**Background**

Warehouses that move pallets between the floor and low racking want this work done without a driver, at night as well as by day. They need an autonomous pallet stacker forklift: a truck that finds its own way, picks up a pallet, stacks it and charges itself. Staff must also be able to drive it by hand from a walking position.

**Goals**

- Carry 1,400 kg, centred 600 mm from the pallet's face, and lift it to 2,929 mm at the top of the forks.
- Make the full lift, laden, within 35 s.
- Travel at 1.2 m/s on clear runs.
- Work for 4 h between charges.
- Stop for people in its path, on contact, and by emergency buttons.

**Constraints**

- 120 trucks a year.
- Pallets to EN 13698, 1,200 by 800 by 144 mm, entered from the 800 mm side. Each has two openings there, 227.5 mm wide and 100 mm high, either side of a 145 mm middle block.
- Pallets stand side by side, 100 mm apart. The floor place below a shelf holds a like pallet or is free.
- With the forks down, at most 2,400 mm long, 1,100 mm wide and 2,600 mm high, to pass the doors and turn in the aisles.
- At most 1,300 kg without load.
- Smooth, dry indoor concrete, with slopes of up to 2%, also while stacking.
- The hand control must bear a pull of 400 N on one grip.
- Driverless truck safety to ISO 3691-4.

## Design

**Where the load must be carried**

The pallet decides the layout. Its load centre lies 600 mm beyond its face, so something must hold the truck up from in front.

A counterbalanced truck needs nothing under the pallet. With its front axle 100 mm behind the heel, though, it carries 1,400 kg on an arm of some 740 mm. At 1,300 kg its own centre of mass must then lie 0.8 m behind that axle merely to balance. The length limit leaves 1,250 mm for the whole body, so this loses. Legs outside the pallet would need about 110 mm each side, and the pallets stand 100 mm apart.

The legs therefore lie under the forks and enter the pallet with them. Each fork is a channel that comes down over its leg. The forks are 185 mm wide on 380 mm centres, which leaves 25 mm to the middle block and 17.5 mm to the outer one. Lowered, their top is at 85 mm, in an opening 100 mm high. The legs also fit a floor-level pallet while the forks work above it.

**Legs only 51 mm deep**

Under the fork there is room for a 50.8 mm plate with 25 mm of ground clearance. The load rollers' pivot is at y = 700, measured from the fork heel, and the load centre is at 636. The rollers thus take 95% of the payload, and with the truck's share each leg bears about 8.4 kN. At the waist, 775 mm back, 8.4 kN × 775 mm over a 114 by 50.8 mm section gives 133 MPa in S355. Even with both legs' load on one, as at tipping, 266 MPa stays under the 335 MPa at which plate this thick yields. Fatigue at the leg's welds has still to be worked out. A shallow leg is also springy. That costs stability at full height, and the pallet forbids a deeper one.

Each leg ends in a rocking pair of 80 mm rollers, which share the load over floor joints.

**A mast that passes the door**

A single-stage mast must reach the carriage's top rollers, 535 mm above the forks. It would stand 3.5 m high at all times. Two stages, each moving 1,422 mm, give 2,844 mm of lift from 85 to 2,929 mm.

Two 40 mm rams raise the inner mast, and two leaf chains raise the carriage at twice its speed. With the carriage estimated at 141 kg and the inner mast at 147 kg, the rams need 2 × 1,541 × 9.81 + 147 × 9.81 = 31.7 kN. They give 35 kN at 14 MPa. A pump flow of 7.5 l/min over 2,513 mm² raises the forks at 99 mm/s, or 29 s for the full lift.

The payload's moment about the mast is 13.7 kN × 755 mm = 10.3 kN·m. Rollers 450 mm apart take it at 11.5 kN each. Each upright, a 114.3 by 50.8 by 12.7 mm channel, sees about 72 MPa from it. Bronze pads in the roller stubs take the side load and are set from inside the standing mast.

**Forks with a cut heel**

One fork carries 6.9 kN, 662 mm ahead of its shank's middle. Two ribs and two doublers make up 57 mm of plate, 63 mm deep at the heel: 4.5 kN·m over 37.8 cm³ is 120 MPa. Each is cut in one piece, blade and shank, with a 30 mm cove at the corner. A welded corner would put the seam at the highest stress. Ahead of the doublers, a bent 6.35 mm skin closes the top and sides.

**Drive at the left, caster at the right**

A central drive unit between two casters looks natural. Its plate is 316 mm wide and would leave about 229 mm on each side of it inside the body, which is 774 mm wide there, while the power panel needs 266 mm. So the drive stands 245 mm left of centre, a twin-wheel caster supports the right, and the hydraulic pack fits between.

Rolling resistance of 2% and a 2% slope at 2,700 kg ask for 1,060 N, or 131 N·m at the 248 mm wheel. A 7.1 N·m motor through 24.06:1 at 94% gives 160 N·m.

Turning the wheel on the spot takes at most 0.8 × 12 kN × 37.5 mm = 360 N·m, even if it carried nearly all of the unladen truck. A 2.39 N·m servo through a 40:1 gearhead and an 18:90 gear pair gives 430 N·m at 90% efficiency. A crossed-roller bearing carries the unit, and its 90 mm bore lets the traction motor's pinion through. Stops just beyond ±90° protect the motor cables.

**Seeing, stopping and hand driving**

The navigation scanner stands at the mast head, above people's heads. Two safety scanners look out from the corners between two tiers of contact edge. Stop buttons, edges and scanners act through two channels. One drops the main contactor; the other drops the pump contactor and removes torque at both drives.

The spring-applied brake can give 385 N·m at the wheel. The tyre's grip sets the limit sooner: with about 4 kN on the drive wheel and a friction of 0.6, stopping the laden truck from 1.2 m/s takes some 0.8 m on the level and 1 m down a 2% slope. The scanners' fields must cover that, and the way run before the brake grips.

A tiller serves for hand driving, and allows this only while it is tilted 50 to 72°. A 12.7 mm aluminium spine runs through its head into both grips: 400 N × 130 mm over 34 by 12.7 mm gives 57 MPa where it leaves the head. In the notch for the keys' leads, 400 N × 176 mm over 23 by 12.7 mm gives at most 114 MPa; 6061-T6 yields at 276 MPa.

Left open, the drive compartment would let a hand reach the turning drive unit, and the mast its chains. A cover of 1.9 mm sheet, bent and welded, therefore closes the compartment from the skirt to just under the deck. The fascia's nose stands out through a notch in it, and slots 6 mm high let air through. A guard of clear 6.35 mm polycarbonate stands before the mast from 920 to 1,700 mm, so that the driver still sees the forks.

**Processes for 120 a year**

This volume doesn't repay casting patterns or press tools for the structure. Frame, mast and carriage are laser- or flame-cut plate and sawn channel, mostly S355, welded and powder coated. Most plates meet square, and notches and slots locate the main ones. Pins, stubs, sheaves and gears are turned. The tiller's head and grips are sintered nylon. The fascia is vacuum-formed ABS, with lobes that narrow toward the front so that it leaves its tool.

Motors, gearbox, bearings, rams, power pack, battery, scanners and controllers are bought.

**Leads that move**

Traction leads reach the steered unit in a slack loop. Fork leads run over a pulley with the chains' own 55 mm radius, so they travel with the chains, and a spring retractor takes up chain stretch. The lift hose stands still, and turns at a 70 mm radius.

**Assembly and service**

The welded frame gets its rollers and caster, then the complete drive unit from above. The outer mast is bolted to the legs and, through shims, to the frame's sides. The inner mast follows with the carriage in it. Power panel, hydraulic pack, deck with tiller, bumper, mast guard and console come next. The battery follows from the left, because the console closes the bay's top. Its door is bolted along both sides and carries the side plate's shear across the opening. The drive cover comes last, from the front, and six screws hold it to the side plates.

**Check against the brief**

- Payload of 1,400 kg to 2,929 mm: the stroke is met; the rating is missed so far. An estimate puts tipping at full height on a slope of about 4.8%, against the 2% allowed. This is the design's weakest point and needs a tilt-table test, which asks 6% sideways of a stacker with its load raised. Stabiliser wheels beside the drive end, within the 1,100 mm allowed, must make up the difference before release, since it is mostly the legs that give, not the mast. They have to be worked out so that the drive wheel keeps its grip, and add mass.
- Full lift in 35 s: met by calculation, 29 s.
- 1.2 m/s: met by calculation with the drive end first. Even up the 2% slope, 1,060 N × 1.2 m/s at 94% asks 1.35 kW of the 1.5 kW motor. Travel is held to 0.3 m/s with the forks first, with the forks above 300 mm, or by hand.
- 4 h between charges: to be tested. The battery's 24 V × 210 Ah = 5.0 kWh lasts 5 h at a mean of 1 kW. The truck charges itself through a contact plate on its right side, where 210 Ah at 100 A take 2.1 h; its docking is to be tested too.
- Pallet entry and spacing: met, with 17.5 mm at the tightest side and 15 mm above the lowered forks, by size; whether the truck steers itself in that closely is to be tested.
- Size: met, at 2,150 by 986 by 2,298 mm of the 2,400 by 1,100 by 2,600 mm allowed; the stabiliser wheels and further scanners may widen it, to 1,100 mm at most.
- Mass: to be weighed. A sum of the pieces gives about 1,155 kg, under the 1,300 kg allowed. It leaves 145 kg for the stabiliser wheels and further scanners, neither of which is in the model yet.
- 2% slopes: traction is met, 131 of 160 N·m; stability is missed, as above, until the stabiliser wheels are worked out.
- 400 N on a grip: the spine bears it by calculation, at no more than 114 of 276 MPa; the nylon head and grips, the arm's joints and the tiller's stops are to be tested.
- Stopping for people: missed with the forks first, because the safety scanners and contact edges are all at the drive end, and the body hides the path ahead of the forks. Further safety scanners must watch that path before release, through the same two channels; where they can see past a carried pallet has to be worked out, and may cost width. The edges are 25 mm deep, far less than the stopping distance at full speed, so the scanners must act before them. The scanners, the stop buttons and ISO 3691-4 as a whole are to be tested. The drive compartment has its cover and the mast its guard, but between the guard and the head beam 159 mm stay open for the camera and a cable, and at each side 76 mm between the guard and the upright. These gaps must be closed, or shown to be out of reach, before the truck works among people. How warm the drive gets under its cover is to be tested. The raised inner mast also shades part of the navigation scanner's view; whether the rest is enough to find its place while stacking must be worked out before release, and the scanner moved or a second one added if not.

design.py (build123d, millimetres) builds the pieces and their assembly, and ends with product, the parts list, where each made piece names the folder of its shop programs. Its other words: bodies: what moves as one, the first standing still; joins: how the copies of a body hold; joints: a tree, each at 0 in the pose drawn; stops: copies that meet at the end of a range; loops: pins that close a linkage; couples: gears, screws, belts and cables; followers: pushed along until they touch; rolls: how it runs on the floor; springs: their two ends; cables: drawn only; order: each copy with the way it comes from, and how far; show: about six seconds of the product at work; along: threaded on before the wire is fixed; carries: the load of its use; yearly: how many are made in a year; spec: the ratings, loads, sizes and flows of such a product; drives: what moves each axis; tools: tool points with their payload; unit: two parts of one bought reducer or screw. Part 1 of 6:

FILE: design.py
import math
from functools import cache

from build123d import *


# x runs across the truck, y toward the fork tips from their heel, z up from the floor.


def around(r, count, first=0):
    return [(r * math.cos(math.radians(first + 360 * k / count)), r * math.sin(math.radians(first + 360 * k / count))) for k in range(count)]


def grid(us, vs):
    return [(u, v) for u in us for v in vs]


def both(u):
    return (-u, u)


def moved(spots, by):
    return [(u + by[0], v + by[1]) for u, v in spots]


def pressed(d):
    """The hole that is reamed under size for an m6 dowel."""
    return round(d - tight / 2, 2)


# Stock plate, ISO 261 pitches, ISO 273 clearance holes
T1, T2, T3, T5, T6, T8, T10, T13, T16, T19, T32, T38 = 1.52, 1.9, 3.04, 4.76, 6.35, 7.94, 9.53, 12.7, 15.88, 19.05, 31.75, 38.1
pitch = {3: 0.5, 4: 0.7, 5: 0.8, 6: 1, 8: 1.25, 10: 1.5, 12: 1.75, 16: 2}
core = {3: 2.5, 4: 3.3, 5: 4.2, 6: 5, 8: 6.8, 10: 8.5, 12: 10.2, 16: 14}
clear = {3: 3.4, 4: 4.5, 5: 5.5, 6: 6.6, 8: 9, 10: 11, 12: 13.5, 16: 17.5}
lead_in, running, tight, welded_play = 0.5, 0.04, 0.04, 0.4
groove_play, groove_depth = 0.3, 2  # of the groove that a set screw enters

# Frame
body_half, frame_bottom, frame_top = 395, 30, 800
inside = body_half - T8
side_front, side_step, side_step_y = -630, 660, -200
drive_wall_y, mast_wall_y = -505, -245  # outer faces of the battery bay
bay_front, bay_back = drive_wall_y + T10, mast_wall_y - T10
bay_mid, bay_length = (bay_front + bay_back) / 2, bay_back - bay_front
skirt_y, skirt_r, skirt_top = -810, 150, 250
skirt_corner = (body_half - skirt_r, skirt_y + skirt_r)
web_x = -92
jack_pad = 70  # a toe jack lifts the drive end under these
bar_side, bar_holes = 25.4, both(70)
lid_bar_x = inside - bar_side / 2
power_window, hose_window, charge_window = ((215, 712), 200, 40), ((-42, 712), 60, 40), ((362, 373), 36, 76)  # centre, width, height
window_r, bumper_slot, web_window = 15, ((160, -672), 50, 64), ((-740, 170), 60, 80)
vents, vent_size = grid((*both(65), *both(195)), (300, 325, 752, 777)), (120, 12)  # cool the battery
door_window, door_span, door_grip = (230, 80, 692), (-535, -213, 60, 712), (610, 90, 26)  # the battery slides out to the left
door_screws = grid((-520, -228), (110, 270, 470, 640))

# Legs, bogies and forks
fork_x, fork_length, fork_width, fork_top, fork_bottom, fork_bend = 190, 1150, 185, 85, 25, 8
pallet_y, load_centre = 36, 600  # the pallet's face, when it is home on the heel bail
fork_flange_end, fork_nose_y, fork_nose_width, fork_nose_angle = 1030, 1120, 110, 20  # an EN 13698 pallet's far cross board begins 1055 from its face, and lies on the flat
tip_angle, tip_length, tip_rise, bend_relief = 17, 88, 35, 6  # the sides close in toward the tip, and lead the fork past a pallet's block
fork_under = fork_top - T6
rib_x = fork_width / 2 - T6 - fork_bend - T16
rib_heel, rib_end, rib_top = -57, 950, 330
heel_cove, heel_proud, shank_top, heel_slot_top = 30, 6, 200, 300  # the heel's inside is a cut cove that stands ahead of every weld
slot_x, doubler_end = rib_x + T16, 260  # the tip sensor's lead runs outside the rib
lead_z, lead_y, lead_bend, lead_groove = 55, -26, 40, (6.35, 5)  # along the heel's neutral axis; the groove's width and depth
doubler_holes = [(220, 38), (-43, 215)]  # hold a doubler down while it is grooved
tip_y, tip_z = 1060, 52
leg_w, leg_h, leg_end, leg_cheek_span = 88.9, 50.8, 590, (480, 815)
leg_root, leg_waist, leg_steps = 144, 114, (-460, -300, -130, -75, 320, 470)  # widths under the mast and under the fork, and where they change
leg_top = fork_under - T3
leg_bottom, fork_rests = leg_top - leg_h, grid(both(fork_x), (40, 540))
keeper_ys = (420, 620, 820)
wheelbase, roller_d, roller_w, roller_pitch = 1355, 80, 70, 110
bogie_grooves, bogie_screw = both((leg_w + T10) / 2), 5
bogie_z, bogie_pin_d, rocker_x, axle_d, axle_end_d, axle_shoulder = 48, 22, 36, 20, 16, 19
roller_spacer_d, roller_spacer_t, roller_spacer_play = 28, 2.66, 0.3

# Drive unit, on the steering axis
drive = (-245, -655)
bogie_y = drive[1] + wheelbase
wheel_d, wheel_w, wheel_web = 248, 75, (10, 22)
wheel_z, wheel_bolts = wheel_d / 2, around(40, 5, 90)
bevel_x, bevel_ratio, traction_ratio = 67, 47 / 8, 86 / 21 * 47 / 8
case_top, ring_face, slew_z, slew_h, slew_bore, slew_d, pilot = 292, 25, 320, 25, 90, 210, 4
module, ring_teeth, pinion_teeth, backlash, gearhead_ratio = 2.5, 90, 18, 0.15, 40
pinion_bearing, pinion_z, pinion_face, pinion_hub, pinion_bore = -32, 294, 26, 18, 20  # direction from the steering axis first
pinion = around(module * (ring_teeth + pinion_teeth) / 2, 1, pinion_bearing)[0]
slew_top, slew_recess, slew_play, case_pilot, pinion_key = slew_z + slew_h, 2, 0.05, 70, (6, 2.8)  # the keyway is DIN 6885's
plate_z, plate_right, plate_bore, gearhead_pilot = slew_top - slew_recess, -70, 152, 50
plate_top, seat_z = plate_z + T19, plate_z - T19
race_holes, slew_holes, slew_sink = around(56, 12), around(93.5, 12, pinion_bearing + 30), 8.6  # of the RU148 ring
stool_bolts, slew_bolts, motor_bolts = [*race_holes[::2], race_holes[5]], slew_holes[::2], around(78, 4, 30)  # an odd seventh bolt clocks the stool
ring_dowels, ring_dowel_d, input_bearing_z = race_holes[3::6], 8, 281  # the spigot centres the ring gear; two spring pins in H12 holes pass its torque, and give to the holes' scatter
pinion_recess, pinion_washer, pinion_key_z = (26, 6.5), (25, 3), pinion_z + 26  # an end screw holds the pinion on its shaft
gearhead_bolts = moved(around(50, 4, pinion_bearing + 45), pinion)
plate_bolts = [(-129, 35), (-129, 100), (-40, 138), (60, 138), (161, 100), (161, 10)]
stool_top, stool_flange, stool_d, stool_neck, motor_spigot, stool_sink = 395, 14, 176, 140, 80, 15
ring_screws, ring_sink, ring_pin, ring_pin_d = around(78, 2, 75), 5.5, around(78, 1, 165), 6  # hold and clock the stop ring
drive_eyes = [(130, 75), (-100, 75), (30, -122)]  # M10 threads for eye bolts
steer_range, overtravel, horn_angle, horn_half, post_r, post_d = 90, 2, 120, 15, 120, 20
stop_posts = [around(post_r, 1, horn_angle + s * (steer_range + overtravel + math.degrees(math.asin((horn_half + post_d / 2) / post_r))))[0] for s in (-1, 1)]
home_switch_r, home_switch_screws = 112, grid(both(16), (0,))  # under the horn when the wheel runs straight
plate_left, plate_front, plate_corner = 1 - inside - drive[0], -140, 130
guard_front_screws, guard_side_screw = grid((0, 150), (T19 / 2,)), (7, T19 / 2)
motor_d, motor_top, brake_top, servo_z, servo_top = 136, 600, 655, 450, 600
brake_z = motor_top + 5  # on the brake's own steel friction flange
brake_screws, encoder_screws = around(44, 3, 90), around(32, 2, 0)
caster, caster_trail, caster_d, caster_w, caster_gap = (265, -650), 35, 115, 50, 18
caster_bolts = grid(both(55), both(55))
shelf_z = skirt_top - T16

# Mast
channel_depth, channel_flange, channel_wall, mast_y, mast_top = 114.3, 50.8, 12.7, -119, 2135
mast_front, mast_back = mast_y - channel_depth / 2, mast_y + channel_depth / 2
mast_seat, mast_seat_z, mast_bolt_pitch = (50.8, 76.2, 120), 590, 60
outer_x, inner_x, inner_bottom, stage = inside - T1 - mast_seat[0], 280, 100, 1422
foot_top, foot_bolts = leg_top + T19, grid(both(fork_x), (-220, -160))
guide_d, guide_w, guide_bore, guide_gap, guide_zs = 88.4, 28, 35, 2.5, (170, 620)
pad_d, pad_seat, pad_play, stub_short = 22, 12, 0.3, 2  # a bronze pad in each stub takes the side load
pad_head, pad_shank, pad_thread, pad_relief, pad_key = 13, 18, 10, (7.7, 3), (5, 6)  # a key sets it from inside the standing mast, 2 in to 5 out, and a screw locks it
stub_pilot, stub_pilot_depth = 16, 5
stub_shoulder = outer_x - channel_wall - guide_gap - guide_w - inner_x
stub_end = stub_shoulder + guide_w - stub_short
pad_z = stub_shoulder + guide_w + guide_gap - pad_play - pad_head
cheek_x = 2 * inner_x - outer_x - T19
crown_z, tie_half, tie_zs = mast_top - T19, 236, (140, 260)
web_bevel, crown_gusset, crown_gusset_x = 10, (58, 130), 245  # the webs are welded through to the crown plate, and gussets carry its ears
sling_z, sling_d, crown_eyes = 2095, 25, grid(both(35), (-90,))  # shackle holes to sling or lash the truck, and M16 threads for eye bolts to lift the inner mast
ram, ram_d, ram_top, ram_port_z, rod_d, piston_z = (275, -216), 50, 1900, 150, 32, 400
ram_play = 1.5  # round each barrel, in the flame-cut eye of the head beam that steadies it
head_z, head_front, head_back, head_nose, head_ear = 1859, -292, -200, (45, -385), (388, -135)
head_top, cap_z, cap_back = head_z + T38, mast_top - T13, -246
face_x, face_bottom = (200, 328), 1850
sheave_bearing_w, sheave_screw = 20.6, 6  # two 3205 bearings, each of 15 kN static rating, carry a sheave's 15 kN
chain_x, chain_d, chain_r, sheave_y, sheave_w, sheave_track, sheave_gap = 163, 14, 55, -170, 2 * (sheave_bearing_w + T2), 22, T2
sheave_z, pulley_r = 2050, 62  # so close under the crown plate that neither a chain nor a lead can leave its groove
chain_front, chain_back = sheave_y - chain_r, sheave_y + chain_r
pulley_x, pulley_half, groove_pitch, pulley_groove, fork_cable_d, sheave_pin_d = -100, 17, 16, 8, 7, 25
lug_xs = [s * chain_x + side * (sheave_w / 2 + sheave_gap + welded_play + T13 / 2) for s in (-1, 1) for side in (-1, 1)] + [pulley_x + pulley_half + lead_in + T13 / 2]
lug_r, long_pin_x = 32, (lug_xs[0] + lug_xs[4]) / 2
short_grooves, long_grooves = [x - chain_x for x in lug_xs[2:4]], [lug_xs[k] - long_pin_x for k in (0, 1, 4)]
anchor_shank, anchor_head, anchor_eye, anchor_d, anchor_gap = 100, 35, 27, 28, 17
comb_slot, comb_slots, chain_pin_d = 5.1, both(3.7), 5.94  # for the two pairs of inner plates of ISO 4347 LH1034 (BL534) leaf chain
anchor_rise = 25  # thread left for balancing the chains
stop_screw = (250, 115)  # keeps the carriage in the mast while the chains are off
conduit_d, conduit_wall, conduit_x, conduit_zs = 31.75, 1.6, -317, (945, 1660)
mast_guard_y, mast_guard_half, mast_guard_zs = -252, 356, (920, 1700)  # clear of the wire clip behind it and the console before it
mast_guard_screws = grid(both(outer_x + T13 / 2), (1130, 1660))
conduit_y = mast_front - conduit_d / 2
tee, tee_screws = (0, -218), grid(both(30), (0,))
hose_bend, hose_z = 70, 725  # SAE 100R17 DN8 hose, 21 MPa: its bends, and its run over the battery
wire_at, wire_clip_z = (-128, -232), tie_zs[1] + T3
wire_clip_screws = moved(grid(both(15), (0,)), (wire_at[0], mast_front - T13 / 2))

# Carriage
heel_half, heel_top, heel_window = 330, 650, ((0, 465), 300, 190)
headroom = 28  # left over the carriage when the rams end
cheek_front, cheek_bottom, cheek_top = -165, 125, crown_z - stage - headroom
anchor_bar_z, anchor_bar_w = 260, 60
bail_half, bail_pivot, bail_length, bail_tilt, bail_d, bail_r, bail_stub = 385, (-30, 485), 370, 12, 15.875, 50, 80
bail_swing = bail_tilt - math.degrees(math.asin((heel_proud + bail_d / 2 - bail_pivot[0]) / bail_length))  # until its bar lies on the forks' shanks, 33 further in
bail_lug_x, bail_lug_screws, bail_lug_r = 320, (-28, 28), 21
bail_tab, bail_tab_z, bail_spring_x = (300, 30), 419, 315  # inner end and height; springs hold the tabs on the heel plate's back
bail_screw, bail_spring = (8, 30, 11), (1.4, 13, 7, 36)  # ISO 7379 shoulder, its length, thread length; wire, outside, coils, free length
bail_spring_fitted = bail_screw[1] - T6
camera_z, camera_screws = 190, both(58)
heel_switch, heel_switch_gap, switch_lug_x = (-40, 123), 2.5, 17  # it looks at the side of a vane on the bail
vane_high, vane_short = 30, 8  # the vane ends so far short of the switch's axis: it trips after 6, and stays on to the end of the stroke
fork_box, fork_box_screws = (42, chain_back), both(60)
retractor_screws, retractor_h, retractor_y, lead_grip_z = grid(both(36), (0,)), 66, chain_back - 11, 490  # keeps the fork leads taut as the chains stretch

# Bumper
edge_r, edge_centre, edge_angle, edge_depth, edge_h = 1050, 50, 28, 25, 30
rim_r, rim_short, bumper_low = edge_r - edge_depth, 0.5, 80
bumper_high = skirt_top - T5
bumper_half, bumper_wing = 250, 70
bumper_post, bumper_post_d = (362, -792), 25.4  # in the sector that the body hides from the scanner
bumper_bolts, bumper_glands = grid(both(215), (120, 175)), grid(both(150), (145,))
scanner, scanner_screws = (437, -822), both(20)
name_plate = (122, 26, 160)

# Deck, fascia and console
deck_top, deck_half, deck_front, deck_flange, deck_bend = 808, 386, -656, 735, 10
deck_bolts = grid((-340, -100, 100, 340), (762,))
fascia_rim, fascia_wall, fascia_notch = -660, 3.1, 128
wing_rows = [(fascia_rim + 10, 332, 716, 818.5), (-725, 310, 726, 814)]  # y, half width, bottom, top
nose_rows = [(fascia_rim + 10, 160, 628, 828), (-765, 140, 650, 821), (-830, 84, 690, 817)]
nose_screws, wing_screws, tab_x, tongue_half = grid(both(20), (734,)), grid(both(262), (760,)), (240, 285), 75
cover_top, cover_end, cover_notch, cover_gap = deck_top - T8 - 4, -600, (106, 672), 5  # the fascia's nose stands out through the notch: half width and bottom
cover_screws, cover_vents, cover_vent = grid((-615,), (290, 520, 750)), grid(both(170), (380, 395, 410, 425, 700, 715, 730, 745)), (100, 6)
disconnect, truck_key, disconnect_screws = (211, -580), (275, -590), both(28)
lid_top = frame_top + T6
console_half, console_top, console_back, console_ridge, console_front, slope_angle, console_bend = 358, 1085, -265, -322, -500, 38, 2
slope_length = (console_ridge - console_front) / math.cos(math.radians(slope_angle))
console_eave = console_top - slope_length * math.sin(math.radians(slope_angle))
slope = Plane((0, console_ridge, console_top), (1, 0, 0), (0, -math.sin(math.radians(slope_angle)), math.cos(math.radians(slope_angle))))
niche_top, niche_low, niche_y = 172, 207, -320
console_flange, console_foot, lid_screws = 26, 32, grid(both(lid_bar_x), [bay_mid + y for y in bar_holes])
screen_z, screen_size, screen_glass, screen_cut = 993, (252, 166), (220, 138), (226, 140)
screen_screws = grid(both(119), (screen_z - 76, screen_z + 76))
button_hole = 22.5  # IEC 60947-5-1
clinch_hole = 5.4  # for M4 clinch nuts
left_buttons, right_buttons = grid((-304, -252), (-102, -169)), [(296, -102), (244, -169), (296, -169)]
hatch = [(202, -32), (328, -32), (328, -194), (229, -194)]  # under each switch panel, where a hand reaches the plugs
hatch_screws = [(194, -23), (337, -23), (337, -203), (225, -203)]
stop_buttons, trunk_hole, lid_holes = grid(both(314), (-294,)), (-305, lid_top + 81), grid(both(145), (-292,))
computer, computer_screws = (-270, -390), grid(both(40), both(88))
safety, safety_screws = (276, -450), grid(both(58), (0,))
board, board_size, board_holes, board_rise = (268, -352), (110, 90), grid(both(50), both(40)), 10
board_thickness, board_plugs = 1.6, {"trunk": (-46, -10), "computer": (-20, 38), "safety": (20, -38), "switches": (46, 0), "debug": (24, 38)}

# Tiller, on its swivel axis
tiller = (0, -685)
housing_d, housing_flange, housing_top, housing_bottom = 70, 120, 826, 750
housing_bolts, sensor_screws = around(48, 4, 45), around(29, 2, 0)
spindle_d, spindle_bore, spindle_thread, spindle_tip, spindle_end = 25, 14, 737, 20, 703
spindle_relief = (22.7, 4)  # DIN 76
disc_d, disc_bore, disc_top = 124, 22, 852
disc_z = disc_top - T10
swivel_range, swivel_stop_r, swivel_pin_d, swivel_lug = 90, 48, 12, (20, 28)
swivel_pins = [around(swivel_stop_r, 1, 90 + s * (swivel_range + math.degrees(math.asin((swivel_lug[0] + swivel_pin_d) / 2 / swivel_stop_r))))[0] for s in (-1, 1)]
pivot_z, pivot_d, bush_d, tiller_range, tiller_stop_r, tiller_lug_x = 900, 16, 18, 78, 28, 18.5
travel_band = (50, 72)  # the truck travels by hand only while the tiller is tilted so far, with its belly button 50 or more ahead of the bumper
cam_r, cam_drop, cam_ramp = 45, 3, 4  # outside that band the cheeks force both switches open; the ramps' half angle last
arm_side, arm_wall, arm_corner, arm_zs = 57.15, 3.175, 5, (955, 1170)
strut_low, strut_high = (-18, pivot_z - 18), (0, pivot_z + 170)
clip_x, clip_groove = arm_side / 2 + T6 + welded_play, (12, 1.35)
strut_pin_d, strut_clip_x, strut_clip_groove = 8, arm_side / 2 + 0.3, (6, 0.75)
dome_d, dome_z, dome_top, dome_wall, dome_screws = 200, 840, 950, 3, grid(both(45), both(28))
cam_switch, cam_switch_screws, cam_roller = (10, 54, 70, -24, 8), grid((62,), (-19, -10)), 8  # width, front, back, bottom and top, from the pivot
cam_x = tiller_lug_x + T10 + cam_switch[0] / 2
head_rows = [(1105, 72, 72), (1160, 92, 78), (1235, 92, 80), (1300, 84, 72)]  # z, width, depth
head_wall, head_screws, arm_screw_z, arm_screw_seat = 3.5, grid(both(33), (1184, 1210)), 1135, 32.5
grip_root, grip_half, grip_t, grip_wall, grip_bar_z = 46.5, 190, 30, 3, 1281
spine_t, spine_end, spine_zs, print_play = T13, 135, (1172, 1206, 1221), 0.25  # a metal spine runs through the head into both grips; its underside, and its top in grip and head
grip_pins, grip_pin = grid(both(115), (1189,)), (5, 28)  # ISO 8752
throttle_axis, throttle_screws, throttle_y, belly_y, tiller_top = (-20, 1250), grid(both(24), (1272,)), (-31, -6), -18, 1350
throttle_hex, throttle_range, belly_travel, belly_seat = 6.35, 15, 4, 1270
throttle_socket = 6.5  # takes drawn bar as it comes; the butterflies' hubs clamp the rotor, so the room gives no backlash
belly_pivot, belly_swing, belly_half, belly_contact = (-44, 1283), 5, 40, belly_seat + 19
belly_pin, belly_pin_wall = (3, 12), 0.6  # the button rocks on two ISO 8752 spring pins, 3.4 across when free
head_facet = [(30, 1275, 4), (17, 1228, 6)]
head_keys, key_pad, key_seats, key_d = [(-16, 1262), (16, 1262), (0, 1238)], ((0, 1250), 56, 48), (33, 41), 12  # lift, lower and horn
butterfly_xs, butterfly_seat, throttle_half, rotor_half = (47, 69), 65, 62, 36.3
front_lamp_y, front_lamp_screws, lamp_lead = -812, both(51), (0, -775)

# Drive compartment
pack, pack_bolts, pack_block = (10, -585), grid((-76, 96), (410, 490)), (-60, 80, -700, 395, 470)
panel_y, panel_x, panel_zs = -585, (118, 384), (290, 680)
panel_bolts, spacer_d, spacer_wall = grid((135, 366), (305, 666)), 15.875, 3.175
inverter, inverter_screws = (192, 562), grid(both(55), both(80))
steering_driver, driver_screws = (192, 400), grid(both(58), (0,))
contactors, contactor_screws = [(286, 345), (344, 345)], grid((0,), both(38))
fuse, fuse_screws = (204, 322), grid(both(44), (0,))
steering_fuse, steering_fuse_screws = (160, 460.5), grid(both(30), (0,))
control_fuse, pump_fuse = (200, 667), (20, 11)
pump_fuse_bore, fuse_sleeve, fuse_collar = 10.5, (8.2, 10), (18, 5)  # the insulating bush's bore and outside, and its collar's diameter and height
pump_lug, pump_lug_barrel, pump_lug_angle = (18, 2), (15, 18, 34), 158  # the palm's width and thickness; the barrel's diameter, start and end; toward the pump contactor
strip, strip_length, strip_tiers = (323, 607), 100, [(51, 38), (34, 55), (17, 72)]  # 16 push-in terminals, wired from the front; half width and height of each tier
relay_pitch, relay_tiers = 16, [(40, 30), (16, 75)]  # socket and relay
relay_zs = [strip[1] - strip_length / 2 - relay_pitch * (k + 0.5) - 0.3 for k in range(9)]
clamp_x, clamp_z, clamp_front, clamp_bolts, clamp_screws = -92, 694, -622, (650, 668), (-613, -537)  # holds the steered unit's cable loop
phase_ys, sensor_ys = (-600, -588, -576), (-560, -552)
rail, rail_length, rail_screws = (strip[0], 534), 278, grid((0,), both(131))  # IEC 60715 TH 35
converter, converter_screws = (190, -757), grid(both(41), (0,))
plug, plug_screws = (280, -735), grid(both(14), (-36,))
charge, charge_screws, charge_poles = (-390, 385), grid(both(85), both(68)), grid((0,), (8, -32))
battery_size, battery_play, battery_gap = (624, 212, 590), 1.5, 6  # play at each guide, and room at its far end
runner, runner_length, runner_sink = (38.1, 25.4, 9.525), 768, 2  # slippery angles carry and guide it
runner_y = battery_size[1] / 2 + battery_play + runner[2]
runner_holes = grid((*both(100), *both(300)), (24,))
floor_top = leg_top + T8
battery_z = floor_top + runner[2]
battery_bolts, battery_pegs, battery_peg_d = grid((-335,), both(50)), grid(both(70), (550,)), 16  # bolted through slots at the door, and pegged at the far end
peg_play, battery_foot, battery_washer, battery_eyes = 3.5, 8, (8.4, 23, 4), grid(both(280), (0,))  # M12 threads for eye bolts last
lid_clamps, lid_clamp_ways, lid_lane = grid((-230, 100), (bay_mid,)), (-13, 13, 28), frame_top - 10  # carry the battery's leads

# Mast head
lidar_y, lidar_base, lidar_shelf, lidar_half, lidar_top_z, lidar_gap = -384, (-365, -250), (-462, -270), 62, 2201, 14
lidar_bolts, level_screws, lidar_screws = grid(both(78), (-280, -260)), [(0, -66), (-40, 52), (40, 52)], around(36, 3, 90)
level_z, lidar_lead, lidar_hole = lidar_top_z + lidar_gap, (0, -265), 18  # the hole passes an M12 plug
tower, tower_screws, tower_tier = (0, -348), around(20, 2, 0), 44
camera_dome, camera_dome_screws = (0, -268), around(24, 2, 0)
line_lamp, line_lamp_screws = (366, -214), both(55)
hub, hub_screws = (-50, chain_front), both(83)
reel, reel_screws = (-147, -281), grid(both(20), (4,))
beam_leads = [camera_dome, reel, *grid(both(line_lamp[0]), line_lamp[1:])]
radio, radio_screws = (-140, -269), both(35)
sign, sign_d = (266, 1992), 112

# ---------------------------------------------------------------- features

CUT = Mode.SUBTRACT
SIGN = {"x": 1, "y": -1, "z": 1}


def plane(axis, level):
    """The sketch plane square to an axis: (y, z) on x, (x, z) on y, (x, y) on z."""
    return {"x": Plane.YZ, "y": Plane.XZ, "z": Plane.XY}[axis].offset(SIGN[axis] * level)


def point(axis, level, spot):
    u, v = spot
    return {"x": (level, u, v), "y": (u, level, v), "z": (u, v, level)}[axis]


def pull(sketch, axis, start, end, mode=Mode.ADD):
    extrude(sketch.sketch, amount=abs(end - start), dir=point(axis, math.copysign(1, end - start), (0, 0)), mode=mode)


def outline(corners):
    """A face inside corners (u, v) or (u, v, radius)."""
    with BuildSketch(mode=Mode.PRIVATE) as face:
        with BuildLine():
            Polyline([c[:2] for c in corners], close=True)
        make_face()
        for u, v, *radius in corners:
            if radius:
                fillet(face.vertices().sort_by_distance((u, v, 0))[0], radius[0])
    return face.sketch


def symmetric(half):
    return [*half, *[(-c[0], *c[1:]) for c in reversed(half) if c[0]]]


def prism(axis, corners, start, end, mode=Mode.ADD):
    with BuildSketch(plane(axis, start)) as sketch:
        add(outline(corners))
    pull(sketch, axis, start, end, mode)


def pads(axis, spots, width, height, radius, start, end, mode=Mode.ADD):
    with BuildSketch(plane(axis, start)) as sketch:
        with Locations(*spots):
            RectangleRounded(width, height, radius) if radius else Rectangle(width, height)
    pull(sketch, axis, start, end, mode)


def rounds(axis, spots, d, start, end, mode=Mode.ADD):
    with BuildSketch(plane(axis, start)) as sketch:
        with Locations(*spots):
            Circle(d / 2)
    pull(sketch, axis, start, end, mode)


def hexagon(axis, spots, across, start, end, mode=Mode.ADD):
    with BuildSketch(plane(axis, start)) as sketch:
        with Locations(*spots):
            RegularPolygon(across / 2, 6, major_radius=False)
    pull(sketch, axis, start, end, mode)


def block(x0, x1, y0, y1, z0, z1, mode=Mode.ADD):
    with Locations(((x0 + x1) / 2, (y0 + y1) / 2, (z0 + z1) / 2)):
        Box(abs(x1 - x0), abs(y1 - y0), abs(z1 - z0), mode=mode)


def holes(axis, spots, d, start, end):
    rounds(axis, spots, d, start, end, CUT)


def blind_threads(axis, spots, d, face, depth):
    """Tapped from the face to a signed depth, and drilled three pitches further."""
    holes(axis, spots, d, face, face + depth)
    holes(axis, spots, core[d], face, face + depth + math.copysign(3 * pitch[d], depth))


def turned(corners, axis=Axis.Z, mode=Mode.ADD):
    """Revolves corners (radius, length), each with a third size if it is rounded."""
    across = axis.direction.cross(Vector(0, 1, 0)) if abs(axis.direction.Y) < 0.5 else Vector(1, 0, 0)
    with BuildSketch(Plane(axis.position, across, across.cross(axis.direction))) as sketch:
        add(outline(corners))
    revolve(sketch.sketch, axis, mode=mode)


def folded(axis, corners, thickness, radius, start, end):
    """A sheet whose middle surface runs through the corners, bent to an inside radius."""
    with BuildSketch(plane(axis, start)) as sketch:
        with BuildLine():
            FilletPolyline(corners, radius=radius + thickness / 2)
        trace(line_width=thickness)
    pull(sketch, axis, start, end)


def arc_strip(r0, r1, angle, height):
    with BuildSketch(Plane.XZ) as section:
        with Locations(((r0 + r1) / 2, height / 2)):
            Rectangle(r1 - r0, height)
    revolve(section.sketch.rotate(Axis.Z, -90 - angle), Axis.Z, 2 * angle)


def gear_teeth(teeth, start, end):
    """Involute teeth of 20 degrees, the first on +x."""
    r, pressure = module * teeth / 2, math.radians(20)
    base, root, tip = r * math.cos(pressure), r - 1.25 * module, r + module
    involute = lambda at: math.tan(a := math.acos(min(base / at, 1))) - a
    half = lambda at: (math.pi * module / 2 - backlash) / (2 * r) + involute(r) - involute(at)
    spot = lambda at, angle: (at * math.cos(angle), at * math.sin(angle))
    low, step = max(base, root), 2 * math.pi / teeth
    radii = [low + (tip - low) * (k / 4) ** 1.5 for k in range(5)]
    with BuildSketch(Plane.XY.offset(start)) as sketch:
        with BuildLine():
            for k in range(teeth):
                for side in (-1, 1):
                    Spline([spot(at, k * step + side * half(at)) for at in radii])
                    if low > root:
                        Line(spot(root, k * step + side * half(low)), spot(low, k * step + side * half(low)))
                ThreePointArc(*[spot(tip, k * step + side * half(tip)) for side in (-1, 0, 1)])
                ThreePointArc(spot(root, k * step + half(low)), spot(root, (k + 0.5) * step), spot(root, (k + 1) * step - half(low)))
        make_face()
    pull(sketch, "z", start, end)


O = [(0, 0)]
HOME = Rot(0, 0, horn_angle - 90) * Pos(0, home_switch_r)

# ---------------------------------------------------------------- frame


def side_plate(right):
    with BuildPart() as part:
        prism("x", [(side_front, frame_bottom), (mast_back, frame_bottom, 10), (mast_back, side_step, 15), (side_step_y, side_step, 30),
                    (mast_wall_y + 8, side_step + 60, 30), (mast_wall_y + 8, frame_top, 6), (side_front, frame_top, 12)], 0, T8)
        holes("x", grid((mast_y,), [mast_seat_z + z for z in both(mast_bolt_pitch / 2)]), clear[16], 0, T8)
        holes("x", cover_screws, 6, 0, T8)
        if right:
            holes("x", moved(charge_screws, charge), 6, 0, T8)
            pads("x", [(charge[0], charge[1] - 12)], 44, 80, 15, 0, T8, CUT)
        else:
            width, low, high = door_window
            pads("x", [(bay_mid, (low + high) / 2)], width, high - low, 8, 0, T8, CUT)
            holes("x", door_screws, 8, 0, T8)
    return part.part


def make_left_side_plate():
    return side_plate(False)


def make_right_side_plate():
    return side_plate(True)


def make_battery_door():  # bolted all along both sides, it carries the side plate's shear across the opening
    (front, back, low, high), (grip_z, grip_w, grip_h) = door_span, door_grip
    with BuildPart() as part:
        prism("x", [(front, low, 10), (back, low, 10), (back, side_step, 20), (mast_wall_y, high, 20), (front, high, 10)], 0, -T6)
        holes("x", door_screws, clear[8], 0, -T6)
        pads("x", [(bay_mid, grip_z)], grip_w, grip_h, 12, 0, -T6, CUT)
    return part.part


def make_battery_stop():
    with BuildPart() as part:
        pads("x", [(0, battery_pegs[0][1])], bay_length, 50, 0, 0, T13)
        holes("x", battery_pegs, battery_peg_d + 2 * peg_play, 0, T13)
    return part.part


def bulkhead(windows, notch):
    near, far, top = fork_x - notch / 2 - welded_play, fork_x + notch / 2 + welded_play, leg_top
    prism("y", symmetric([(near, frame_bottom), (near, top), (far, top), (far, frame_bottom), (inside, frame_bottom), (inside, frame_top)]), 0, T10)
    for centre, width, height in windows:
        pads("y", [centre], width, height, window_r, 0, T10, CUT)


def make_drive_bulkhead():
    with BuildPart() as part:
        bulkhead([power_window, hose_window, charge_window], leg_w)
        holes("y", deck_bolts + pack_bolts + panel_bolts, 8, 0, T10)
        holes("y", grid((clamp_x,), clamp_bolts), 6, 0, T10)
    return part.part


def make_mast_bulkhead():
    with BuildPart() as part:
        bulkhead([hose_window], leg_root)
        pads("y", vents, *vent_size, 5, 0, T10, CUT)
    return part.part


def make_battery_floor():
    with BuildPart() as part:
        pads("z", O, 2 * inside, bay_length, 0, 0, T8)
        holes("z", grid((-300, 0, 300), (0,)), 30, 0, T8)  # drains
        holes("z", battery_bolts, 8, 0, T8)
        holes("z", [(x, s * (runner_y - y)) for x, y in runner_holes for s in (-1, 1)], 6, 0, T8)
    return part.part


def make_jack_pad():
    with BuildPart() as part:
        pads("z", O, jack_pad, jack_pad, 8, 0, T13)
    return part.part


def make_battery_runner():  # its ends are sawn aslant both ways, as lead-ins
    wide, high, wall = runner
    with BuildPart() as part:
        prism("x", [(0, 0), (wide, 0), (wide, wall), (wall, wall), (wall, high), (0, high)], *both(runner_length / 2))
        for s in (-1, 1):
            split(bisect_by=Plane((s * runner_length / 2, 0, 0), z_dir=(-s, -1, -1)))
        for spot in runner_holes:
            turned([(0, 0), (clear[6] / 2, 0), (clear[6] / 2, wall - runner_sink - 3.42), (6.72 + runner_sink, wall), (0, wall)], Axis((*spot, 0), (0, 0, 1)), CUT)  # for ISO 10642
    return part.part


def make_cross_bar():
    with BuildPart() as part:
        block(-bar_side / 2, bar_side / 2, -bay_length / 2, bay_length / 2, -bar_side, 0)
        holes("z", grid((0,), bar_holes), 8, 0, -bar_side)
    return part.part


def make_skirt():
    x, y = body_half - T8 / 2, skirt_y + T8 / 2
    with BuildPart() as part:
        folded("z", [(-x, side_front), (-x, y), (x, y), (x, side_front)], T8, skirt_r - T8, frame_bottom, skirt_top)
        holes("y", bumper_bolts, 8, skirt_y, skirt_y + T8)
        holes("y", bumper_glands, 24, skirt_y, skirt_y + T8)
    return part.part


def make_centre_web():
    front = drive[1] + plate_front + 1
    with BuildPart() as part:
        prism("x", [(skirt_y + T8, frame_bottom), (drive_wall_y, frame_bottom), (drive_wall_y, seat_z), (front, seat_z), (front, skirt_top), (skirt_y + T8, skirt_top)], 0, T13)
        pads("x", web_window[:1], *web_window[1:], window_r, 0, T13, CUT)  # the left scanner's and edge's leads pass here
    return part.part


def make_drive_seat():
    left, right, back = -inside - drive[0], plate_right - drive[0], drive_wall_y - drive[1]
    with BuildPart() as part:
        prism("z", [(left + 2, -10, 8), (left + 25, -10, 8), (left + 25, back - 23, 20), (right - 28, back - 23, 20), (right - 28, plate_front + 1, 8), (right, plate_front + 1, 8),
                    (right, back), (left, back), (left, side_front - drive[1]), (left + 2, side_front - drive[1])], 0, T19)
        holes("z", plate_bolts, 10, 0, T19)
    return part.part


def make_shelf():
    front = skirt_y + T8
    with BuildPart() as part:
        prism("z", [(web_x + T13, front), (inside, front, skirt_r - T8), (inside, drive_wall_y), (web_x + T13, drive_wall_y)], 0, T16)
        holes("z", moved(caster_bolts, caster), clear[10], 0, T16)
        holes("z", moved(converter_screws, converter) + moved(plug_screws, plug), 6, 0, T16)
        pads("z", bumper_slot[:1], *bumper_slot[1:], window_r, 0, T16, CUT)  # the bumper's leads come up here
    return part.part


def make_leg():
    with BuildPart() as part:
        widths = (leg_w, leg_root, leg_root, leg_waist, leg_waist, leg_w)
        prism("z", symmetric([(leg_w / 2, drive_wall_y), *[(width / 2, y, 60) for width, y in zip(widths, leg_steps)], (leg_w / 2, leg_end)]), 0, leg_h)
        blind_threads("z", [(0, y) for x, y in foot_bolts if x > 0], 16, leg_h, -30)
    return part.part


def make_fork_rest():
    with BuildPart() as part:
        pads("z", O, 70, 60, 6, 0, T3)
    return part.part


def make_leg_cheek():
    start, end = (y - bogie_y for y in leg_cheek_span)
    low, high = leg_bottom - bogie_z, leg_top - bogie_z
    with BuildPart() as part:
        prism("x", [(start, low + 8, 5), (start + 30, low), (end - 30, low, 30), (end, low + 14, 8), (end, high - 10, 8), (end - 30, high, 30), (start + 30, high), (start, high - 8, 5)], -T10 / 2, T10 / 2)
        holes("x", O, bogie_pin_d, -T10, T10)
        holes("z", O, bogie_screw, high, 0)
    return part.part


def make_rocker():
    drop = roller_d / 2 - bogie_z
    with BuildPart() as part:
        prism("x", symmetric([(roller_pitch / 2 + 18, drop - 18, 16), (roller_pitch / 2 + 18, drop + 17, 16), (0, 23, 60)]), -T8 / 2, T8 / 2)
        holes("x", O, bogie_pin_d, -T8, T8)
        holes("x", grid(both(roller_pitch / 2), (drop,)), axle_end_d, -T8, T8)
    return part.part


def make_roller_axle():  # seats for 6204 bearings
    end, seat, tip = rocker_x + T8, (axle_d + 0.01) / 2, (axle_end_d + tight) / 2
    half = [(13, axle_shoulder), (seat, axle_shoulder), (seat, rocker_x - lead_in), (seat - lead_in, rocker_x), (tip, rocker_x), (tip, end - lead_in), (tip - lead_in, end), (0, end)]
    with BuildPart() as part:
        turned([*half, *[(r, -z) for r, z in reversed(half)]])
    return part.part


def make_roller_spacer():  # locates a 6204's inner ring against the rocker, and keeps the hub clear of it
    with BuildPart() as part:
        rounds("z", O, roller_spacer_d, 0, roller_spacer_t)
        holes("z", O, axle_d + roller_spacer_play, 0, roller_spacer_t)
    return part.part


def pin(d, length, grooves=(), set_screw=sheave_screw, play=running):
    width = set_screw + groove_play
    with BuildPart() as part:
        Cylinder((d - play) / 2, length)
        chamfer(part.edges().filter_by(GeomType.CIRCLE), 2 * lead_in)
        for z in grooves:
            add(ring(d - 2 * groove_depth, d, width, z - width / 2), mode=CUT)
    return part.part


def make_bogie_pin():
    return pin(bogie_pin_d, leg_w + 2 * T10, bogie_grooves, bogie_screw)


def make_caster_shim():
    with BuildPart() as part:
        pads("z", O, 140, 140, 10, 0, T2)
        holes("z", caster_bolts, clear[10], 0, T2)
    return part.part


# ---------------------------------------------------------------- steering


def make_drive_plate():
    right, back = plate_right - drive[0], drive_wall_y - drive[1] - 1
    with BuildPart() as part:
        prism("z", [(plate_left, plate_front, plate_corner), (right, plate_front, 12), (right, back, 6), (plate_left, back, 6)], 0, T19)
        holes("z", O, plate_bore, 0, T19)
        holes("z", O, slew_d + slew_play, 0, slew_recess)
        holes("z", [pinion], gearhead_pilot, 0, T19)
        holes("z", slew_bolts, 8, 0, T19)
        holes("z", plate_bolts, clear[10], 0, T19)
        holes("z", gearhead_bolts, 6, 0, T19)
        holes("z", drive_eyes, 10, 0, T19)
        holes("z", stop_posts, pressed(post_d), 0, T19)
        blind_threads("z", [tuple((HOME * Pos(spot)).position)[:2] for spot in home_switch_screws], 4, T19, -10)
        blind_threads("y", guard_front_screws, 6, plate_front, 12)
        blind_threads("x", [guard_side_screw], 6, plate_left, 12)
    return part.part


def make_gear_guard():  # closes the gap between skirt and drive plate
    x, y = plate_left - T2 / 2, plate_front - T2 / 2
    with BuildPart() as part:
        folded("z", [(x, side_front - drive[1] - 2), (x, y), (plate_right - drive[0] - 12, y)], T2, plate_corner, skirt_top + 2 - plate_z, T19)
        holes("y", guard_front_screws, clear[6], plate_front, plate_front - T2)
        holes("x", [guard_side_screw], clear[6], plate_left, plate_left - T2)
    return part.part


def make_stop_ring():  # the motor's nut plate; its horn meets the posts just beyond the steering's range
    with BuildPart() as part:
        with BuildSketch():
            Circle(stool_d / 2)
            add(outline(symmetric([(36, 78), (horn_half, post_r - 14), (horn_half, post_r + 4, 3)])), rotation=horn_angle - 90)
            Circle(stool_neck / 2 + lead_in, mode=CUT)
        extrude(amount=-T8)
        holes("z", motor_bolts, 8, 0, -T8)
        holes("z", ring_screws, 5, 0, -T8)
        holes("z", ring_pin, pressed(ring_pin_d), 0, -T8)
    return part.part


def make_ring_gear():
    boss, spigot = slew_z - case_top, (slew_bore - running) / 2
    with BuildPart() as part:
        gear_teeth(ring_teeth, 0, ring_face)
        turned([(0, 0), (76, 0), (76, ring_face), (70, boss), (spigot, boss), (spigot, boss + pilot - lead_in), (spigot - lead_in, boss + pilot), (0, boss + pilot)])
        turned([(0, 0), (case_pilot / 2 + lead_in, 0), (case_pilot / 2, lead_in), (case_pilot / 2, boss + pilot), (0, boss + pilot)], mode=CUT)
        holes("z", stool_bolts, clear[8], 0, boss)
        holes("z", ring_dowels, ring_dowel_d, 0, boss)
    return part.part


def make_steering_pinion():
    top, r = pinion_face + pinion_hub, pinion_bore / 2
    with BuildPart() as part:
        gear_teeth(pinion_teeth, 0, pinion_face)
        turned([(0, 0), (18, 0), (18, top - lead_in), (18 - lead_in, top), (0, top)])
        turned([(0, 0), (r, 0), (r, top - lead_in), (r + lead_in, top), (0, top)], mode=CUT)
        block(0, r + pinion_key[1], *both(pinion_key[0] / 2), 0, top, CUT)
        holes("z", O, pinion_recess[0], 0, pinion_recess[1])
    return part.part


def make_motor_stool():
    top, spigot, r = stool_top - slew_top, (slew_bore - running) / 2, motor_spigot / 2
    with BuildPart() as part:
        turned([(r, top - 8), (r - 4, top - 8), (r - 4, -pilot), (spigot - lead_in, -pilot), (spigot, lead_in - pilot), (spigot, 0), (stool_neck / 2, 0), (stool_neck / 2, top - stool_flange), (stool_d / 2, top - stool_flange),
                (stool_d / 2, top - lead_in), (stool_d / 2 - lead_in, top), (r + lead_in, top), (r, top - lead_in)])
        holes("z", stool_bolts, clear[8], 0, top)
        holes("z", stool_bolts, 15, top, top - stool_sink)
        holes("z", motor_bolts, clear[8], top, top - stool_flange)
        holes("z", ring_screws, clear[5], top, top - stool_flange)
        holes("z", ring_screws, 9.5, top, top - ring_sink)
        holes("z", ring_pin, ring_pin_d + 0.1, top, top - stool_flange)
    return part.part


# ---------------------------------------------------------------- mast


def channel(length):
    """Mast channel with its back on x = 0, open toward -x."""
    y, x = channel_depth / 2, -channel_flange
    prism("z", [(0, -y), (0, y), (x, y), (x, y - channel_wall), (-channel_wall, y - channel_wall), (-channel_wall, channel_wall - y), (x, channel_wall - y), (x, -y)], 0, length)


def make_outer_upright():
    with BuildPart() as part:
        channel(mast_top - foot_top)
        holes("x", [(0, sling_z - foot_top)], sling_d, 0, -channel_wall)
    return part.part


def inner_upright(side):
    length, stub_spots = crown_z - inner_bottom, grid((0,), [z - inner_bottom for z in guide_zs])
    with BuildPart() as part:
        channel(length)
        holes("y", [(stop_screw[0] - inner_x, stop_screw[1] - inner_bottom)], 12, 0, -side * channel_depth)
        holes("x", stub_spots, stub_pilot, 0, -channel_wall)
        prism("y", [(0, length - web_bevel), (0, length), (-web_bevel, length)], *both(channel_depth), CUT)
    return part.part


def make_left_inner_upright():
    return inner_upright(-1)


def make_right_inner_upright():
    return inner_upright(1)


def make_mast_foot():
    with BuildPart() as part:
        prism("z", symmetric([(outer_x + 12, mast_back, 6), (outer_x + 12, mast_wall_y + 2, 6)]), 0, T19)
        holes("z", foot_bolts, clear[16], 0, T19)
        holes("z", moved(tee_screws, tee), 6, 0, T19)
        holes("z", grid(both(ram[0]), ram[1:]), clear[12], 0, T19)
    return part.part


def make_mast_seat():
    across, along, high = mast_seat
    with BuildPart() as part:
        block(0, across, -along / 2, along / 2, -high / 2, high / 2)
        blind_threads("x", grid((0,), both(mast_bolt_pitch / 2)), 16, across, -26)
    return part.part


def make_mast_shim():  # chosen to fill the gap between the welded mast and frame
    with BuildPart() as part:
        pads("x", O, *mast_seat[1:], 4, 0, T1)
        holes("x", grid((0,), both(mast_bolt_pitch / 2)), clear[16], 0, T1)
    return part.part


def make_head_beam():
    (nose_x, nose_y), (ear_x, ear_y), seat = head_nose, head_ear, outer_x - channel_flange + 16
    with BuildPart() as part:
        prism("z", symmetric([(nose_x, nose_y, 30), (nose_x, head_front, 12), (ear_x, head_front, 8), (ear_x, ear_y, 8), (outer_x, ear_y), (outer_x, mast_front), (seat, mast_front), (seat, head_back)]), 0, T38)
        holes("z", grid(both(ram[0]), ram[1:]), ram_d + 2 * ram_play, 0, T38)
        holes("z", grid(both(chain_x), (chain_front,)), clear[16], 0, T38)
        holes("z", beam_leads, 14, 0, T38)
        holes("z", moved(tower_screws, tower) + moved(camera_dome_screws, camera_dome) + moved(reel_screws, reel) + [(x, line_lamp[1] + y) for x, y in grid(both(line_lamp[0]), line_lamp_screws)], clear[5], 0, T38)
        blind_threads("z", moved(grid(hub_screws, (0,)), hub), 5, T38, -12)
    return part.part


def make_head_cap():
    arm = outer_x - 30
    with BuildPart() as part:
        prism("z", symmetric([(outer_x, head_front, 4), (outer_x, mast_front), (arm, mast_front), (arm, cap_back, 5)]), 0, T13)
        holes("z", lidar_bolts, 8, 0, T13)
        holes("z", [lidar_lead], lidar_hole, 0, T13)
        holes("z", moved(grid(radio_screws, (0,)), radio), clear[5], 0, T13)
    return part.part


def make_head_face():
    with BuildPart() as part:
        pads("y", [(0, (mast_top - face_bottom) / 2)], face_x[1] - face_x[0], mast_top - face_bottom, 8, 0, -T6)
    return part.part


def make_conduit():
    with BuildPart() as part:
        rounds("z", O, conduit_d, 0, conduit_zs[1] - conduit_zs[0])
        holes("z", O, conduit_d - 2 * conduit_wall, 0, conduit_zs[1] - conduit_zs[0])
    return part.part


def make_guard_lug():
    with BuildPart() as part:
        prism("x", [(mast_guard_y, -20), (mast_guard_y, 20), (mast_y, 20), (mast_y, -20)], -T13 / 2, T13 / 2)
        blind_threads("y", O, 6, mast_guard_y, 15)
    return part.part


def make_mast_guard():  # clear, so that the driver sees the forks
    low, high = mast_guard_zs
    with BuildPart() as part:
        pads("y", [(0, (low + high) / 2)], 2 * mast_guard_half, high - low, 15, 0, -T6)
        holes("y", mast_guard_screws, 7, 0, -T6)  # with room for the sheet to grow
    return part.part


def make_crown_plate():
    ear, front, back = ram[0] + 24, ram[1] - 24, mast_front - 6
    with BuildPart() as part:
        prism("z", symmetric([(ear, front, 15), (ear, back, 5), (inner_x, back, 5), (inner_x, mast_back, 4)]), 0, T32)
        holes("z", grid(both(ram[0]), ram[1:]), clear[12], 0, T32)
        holes("z", crown_eyes, 16, 0, T32)
    return part.part


def make_crown_gusset():
    reach, high = crown_gusset
    with BuildPart() as part:
        prism("x", [(0, 0), (-reach, 0), (-reach, -10), (-6, -high), (0, -high)], -T13 / 2, T13 / 2)
    return part.part


def make_inner_tie():
    low, high = tie_zs
    with BuildPart() as part:
        prism("y", symmetric([(tie_half + 8, low, 8), (tie_half + 8, high, 8)]), 0, -T13)
        blind_threads("z", moved(wire_clip_screws, (0, -mast_front)), 6, high, -15)
    return part.part


def make_sheave_lug():
    top = crown_z - sheave_z
    with BuildPart() as part:
        prism("x", symmetric([(lug_r - 4, -lug_r, 22), (lug_r + 18, top)]), -T13 / 2, T13 / 2)
        holes("x", O, sheave_pin_d, -T13, T13)
        holes("z", O, sheave_screw, 0, -lug_r)
    return part.part

def make_roller_stub(tapped=True):
    r, pilot_r, tip, floor = (guide_bore + 0.02) / 2, stub_pilot / 2 - 0.05, 1 - stub_pilot_depth, stub_end - pad_seat
    with BuildPart() as part:
        turned([(0, tip), (pilot_r - lead_in, tip), (pilot_r, tip + lead_in), (pilot_r, 0), (24, 0), (24, stub_shoulder), (r, stub_shoulder), (r, stub_end - 1), (r - 1, stub_end),
                (pad_d / 2 + lead_in, stub_end), (pad_d / 2, stub_end - lead_in), (pad_d / 2, floor), (0, floor)])
        if tapped:
            holes("z", O, pad_thread, tip, floor)
    return part.part


def make_side_pad(socket=True):  # runs on the channel's greased web
    r, shank, neck = pad_d / 2 - 0.05, pad_thread / 2, pad_relief[0] / 2
    with BuildPart() as part:
        turned([(0, -pad_shank), (shank - 1, -pad_shank), (shank, 1 - pad_shank), (shank, -pad_relief[1]), (neck, -pad_relief[1]), (neck, 0), (r, 0), (r, pad_head - 1), (r - 1, pad_head), (0, pad_head)])
        if socket:
            hexagon("z", O, pad_key[0], -pad_shank, pad_key[1] - pad_shank, CUT)
            holes("z", O, pad_key[0], -pad_shank, pad_key[1] + 2 - pad_shank)
    return part.part


def make_sheave():  # seats for two 3205 bearings
    tread, half, seat = chain_r - chain_d / 2, sheave_w / 2, (52 - tight / 2) / 2
    side = [(tread, sheave_track / 2), (tread + 10, sheave_track / 2), (tread + 10, half - 1), (tread + 9, half), (seat + lead_in, half), (seat, half - lead_in), (seat, half - sheave_bearing_w), (23, half - sheave_bearing_w)]
    with BuildPart() as part:
        turned([*side, *[(r, -z) for r, z in reversed(side)]])
    return part.part


def make_sheave_spacer():
    with BuildPart() as part:
        rounds("z", O, 33, 0, sheave_gap)
        holes("z", O, sheave_pin_d + 0.5, 0, sheave_gap)
    return part.part


def make_short_sheave_pin():
    return pin(sheave_pin_d, lug_xs[3] - lug_xs[2] + T13, short_grooves)


def make_long_sheave_pin():
    return pin(sheave_pin_d, lug_xs[4] - lug_xs[0] + T13, long_grooves)


def make_cable_pulley():
    root, hub_end = chain_r - fork_cable_d / 2, lug_xs[1] + T13 / 2 + lead_in - pulley_x
    with BuildPart() as part:
        turned([(0, hub_end), (22, hub_end), (22, -pulley_half), (pulley_r, -pulley_half), (pulley_r, pulley_half), (0, pulley_half)])
        for z in both(groove_pitch / 2):
            add(ring(2 * root, 2 * pulley_r + 2, pulley_groove, z - pulley_groove / 2), mode=CUT)
        holes("z", O, sheave_pin_d + 0.2, hub_end, pulley_half)
    return part.part


def make_chain_anchor(comb=True):  # for BL534 leaf chain
    r = anchor_d / 2
    with BuildPart() as part:
        turned([(0, -anchor_shank), (6.5, -anchor_shank), (8, 1.5 - anchor_shank), (8, 0), (r, 0), (r, anchor_head - 1), (r - 1, anchor_head), (0, anchor_head)])
        holes("x", [(0, anchor_eye)], 6, -r, r)
        if comb:
            pads("z", grid(comb_slots, (0,)), comb_slot, 2 * anchor_d, 0, anchor_head - anchor_gap, anchor_head, CUT)
    return part.part


def make_wire_clip():
    with BuildPart() as part:
        prism("z", symmetric([(10, wire_at[1] - 8, 6), (25, mast_front - 20, 10), (25, mast_front + 2, 4)]), 0, -T3)
        holes("z", moved(wire_clip_screws, (-wire_at[0], 0)), clear[6], 0, -T3)
        holes("z", [(0, wire_at[1])], 4, 0, -T3)
    return part.part


# ---------------------------------------------------------------- carriage


def make_fork():
    x, z, drop = fork_width / 2 - T6 / 2, fork_top - T6 / 2, (fork_length - fork_nose_y) * math.tan(math.radians(fork_nose_angle))
    neck, reach = slot_x - 4, math.hypot(fork_length - fork_nose_y, drop) - 1
    wide, end = fork_flange_end + bend_relief, fork_nose_y - 6
    half = lambda y: fork_width / 2 - (y - fork_flange_end) * math.tan(math.radians(tip_angle))
    nose = Plane((0, fork_nose_y, z), (1, 0, 0), (0, math.sin(math.radians(fork_nose_angle)), math.cos(math.radians(fork_nose_angle))))
    with BuildPart() as part:
        folded("y", [(-x, fork_bottom), (-x, z), (x, z), (x, fork_bottom)], T6, fork_bend, doubler_end, fork_flange_end)
        block(*both(rib_x - welded_play), -T13, doubler_end, fork_under, fork_top)  # runs back between the ribs
        prism("z", symmetric([(neck, fork_flange_end), (neck, wide), (half(wide), wide), (half(end), end)]), fork_under, fork_top)
        folded("x", [(end, z), (fork_nose_y, z), (fork_length, z - drop)], T6, fork_bend, *both(half(end)))
        with BuildSketch(nose) as corners:
            for s in (-1, 1):
                add(outline([(s * half(end), 4), (s * fork_nose_width / 2, reach, 15), (s * (fork_nose_width / 2 - 25), reach + 2), (s * neck, reach + 12), (s * neck, 4)]))
        extrude(corners.sketch, amount=T6, both=True, mode=CUT)
        pads("z", [(0, bogie_y)], roller_w + 8, roller_pitch + roller_d + 10, 12, fork_under, fork_top, CUT)  # over the load rollers
    return part.part


def make_tip_cheek():  # carries the flange on along the taper
    with BuildPart() as part:
        prism("x", [(0, fork_bottom), (tip_length - 3, fork_bottom + tip_rise, 10), (tip_length - 3, fork_under), (0, fork_under)], -T6 / 2, T6 / 2)
    return part.part


def heel(blade, thickness):
    """Blade and shank in one plate; the shank passes through a slot of the heel plate."""
    prism("x", [(rib_heel, fork_bottom, 10), *blade, (doubler_end, fork_top), (heel_proud, fork_top, heel_cove), (heel_proud, shank_top), (0, heel_slot_top), (-T13, heel_slot_top),
                (-T13, rib_top), (lead_y - 12, rib_top), (rib_heel, shank_top + 30)], -thickness / 2, thickness / 2)


def make_fork_rib():
    with BuildPart() as part:
        heel([(rib_end - 120, fork_bottom), (rib_end, fork_bottom + 25), (rib_end, fork_under), (doubler_end, fork_under)], T16)
    return part.part


def doubler(grooved=0):
    """Takes over from the fork's flange, beside the rib. The inner one of each fork has the lead's groove on its left (-1) or right (1)."""
    with BuildPart() as part:
        heel([(doubler_end, fork_bottom)], T13)
        if grooved:
            with BuildSketch(plane("x", grooved * T13 / 2)) as groove:
                with BuildLine():
                    FilletPolyline([(doubler_end, lead_z), (lead_y, lead_z), (lead_y, rib_top)], radius=lead_bend)
                trace(line_width=lead_groove[0])
            pull(groove, "x", 0, -grooved * lead_groove[1], CUT)
            holes("x", doubler_holes, clear[6], -T13, T13)
    return part.part


def make_heel_doubler():
    return doubler()


def make_left_lead_doubler():
    return doubler(-1)


def make_right_lead_doubler():
    return doubler(1)


def make_knee_plate():  # carries the fork's top back, and spaces the ribs, which are clamped to it for welding
    with BuildPart() as part:
        block(*both(rib_x), rib_heel + T13, -T13, 0, T13)
    return part.part


def make_heel_back():  # closes the shanks to a box, astride the carriage cheek; it slides up with a root gap, and only its foot is tapped home
    cheek = cheek_x - fork_x
    with BuildPart() as part:
        prism("y", symmetric([(rib_x, fork_under), (rib_x, fork_under + T13), (rib_x - 2 * welded_play, fork_under + 2 * T13), (rib_x - 2 * welded_play, shank_top)]), *both(T13 / 2))
        block(cheek - welded_play, cheek + T19 + welded_play, *both(T13), fork_under + T13, shank_top, CUT)
    return part.part


def make_lead_keeper():  # welded to the rib first; the tip sensor's lead lies on it
    with BuildPart() as part:
        pads("x", [(0, lead_z - 13)], 40, 20, 5, -T6 / 2, T6 / 2)
    return part.part


def make_tip_plate():
    with BuildPart() as part:
        prism("y", symmetric([(30, fork_bottom + 10, 8), (30, fork_under)]), 0, T6)
        holes("y", [(0, tip_z)], 18, 0, T6)  # M18 x 1
    return part.part
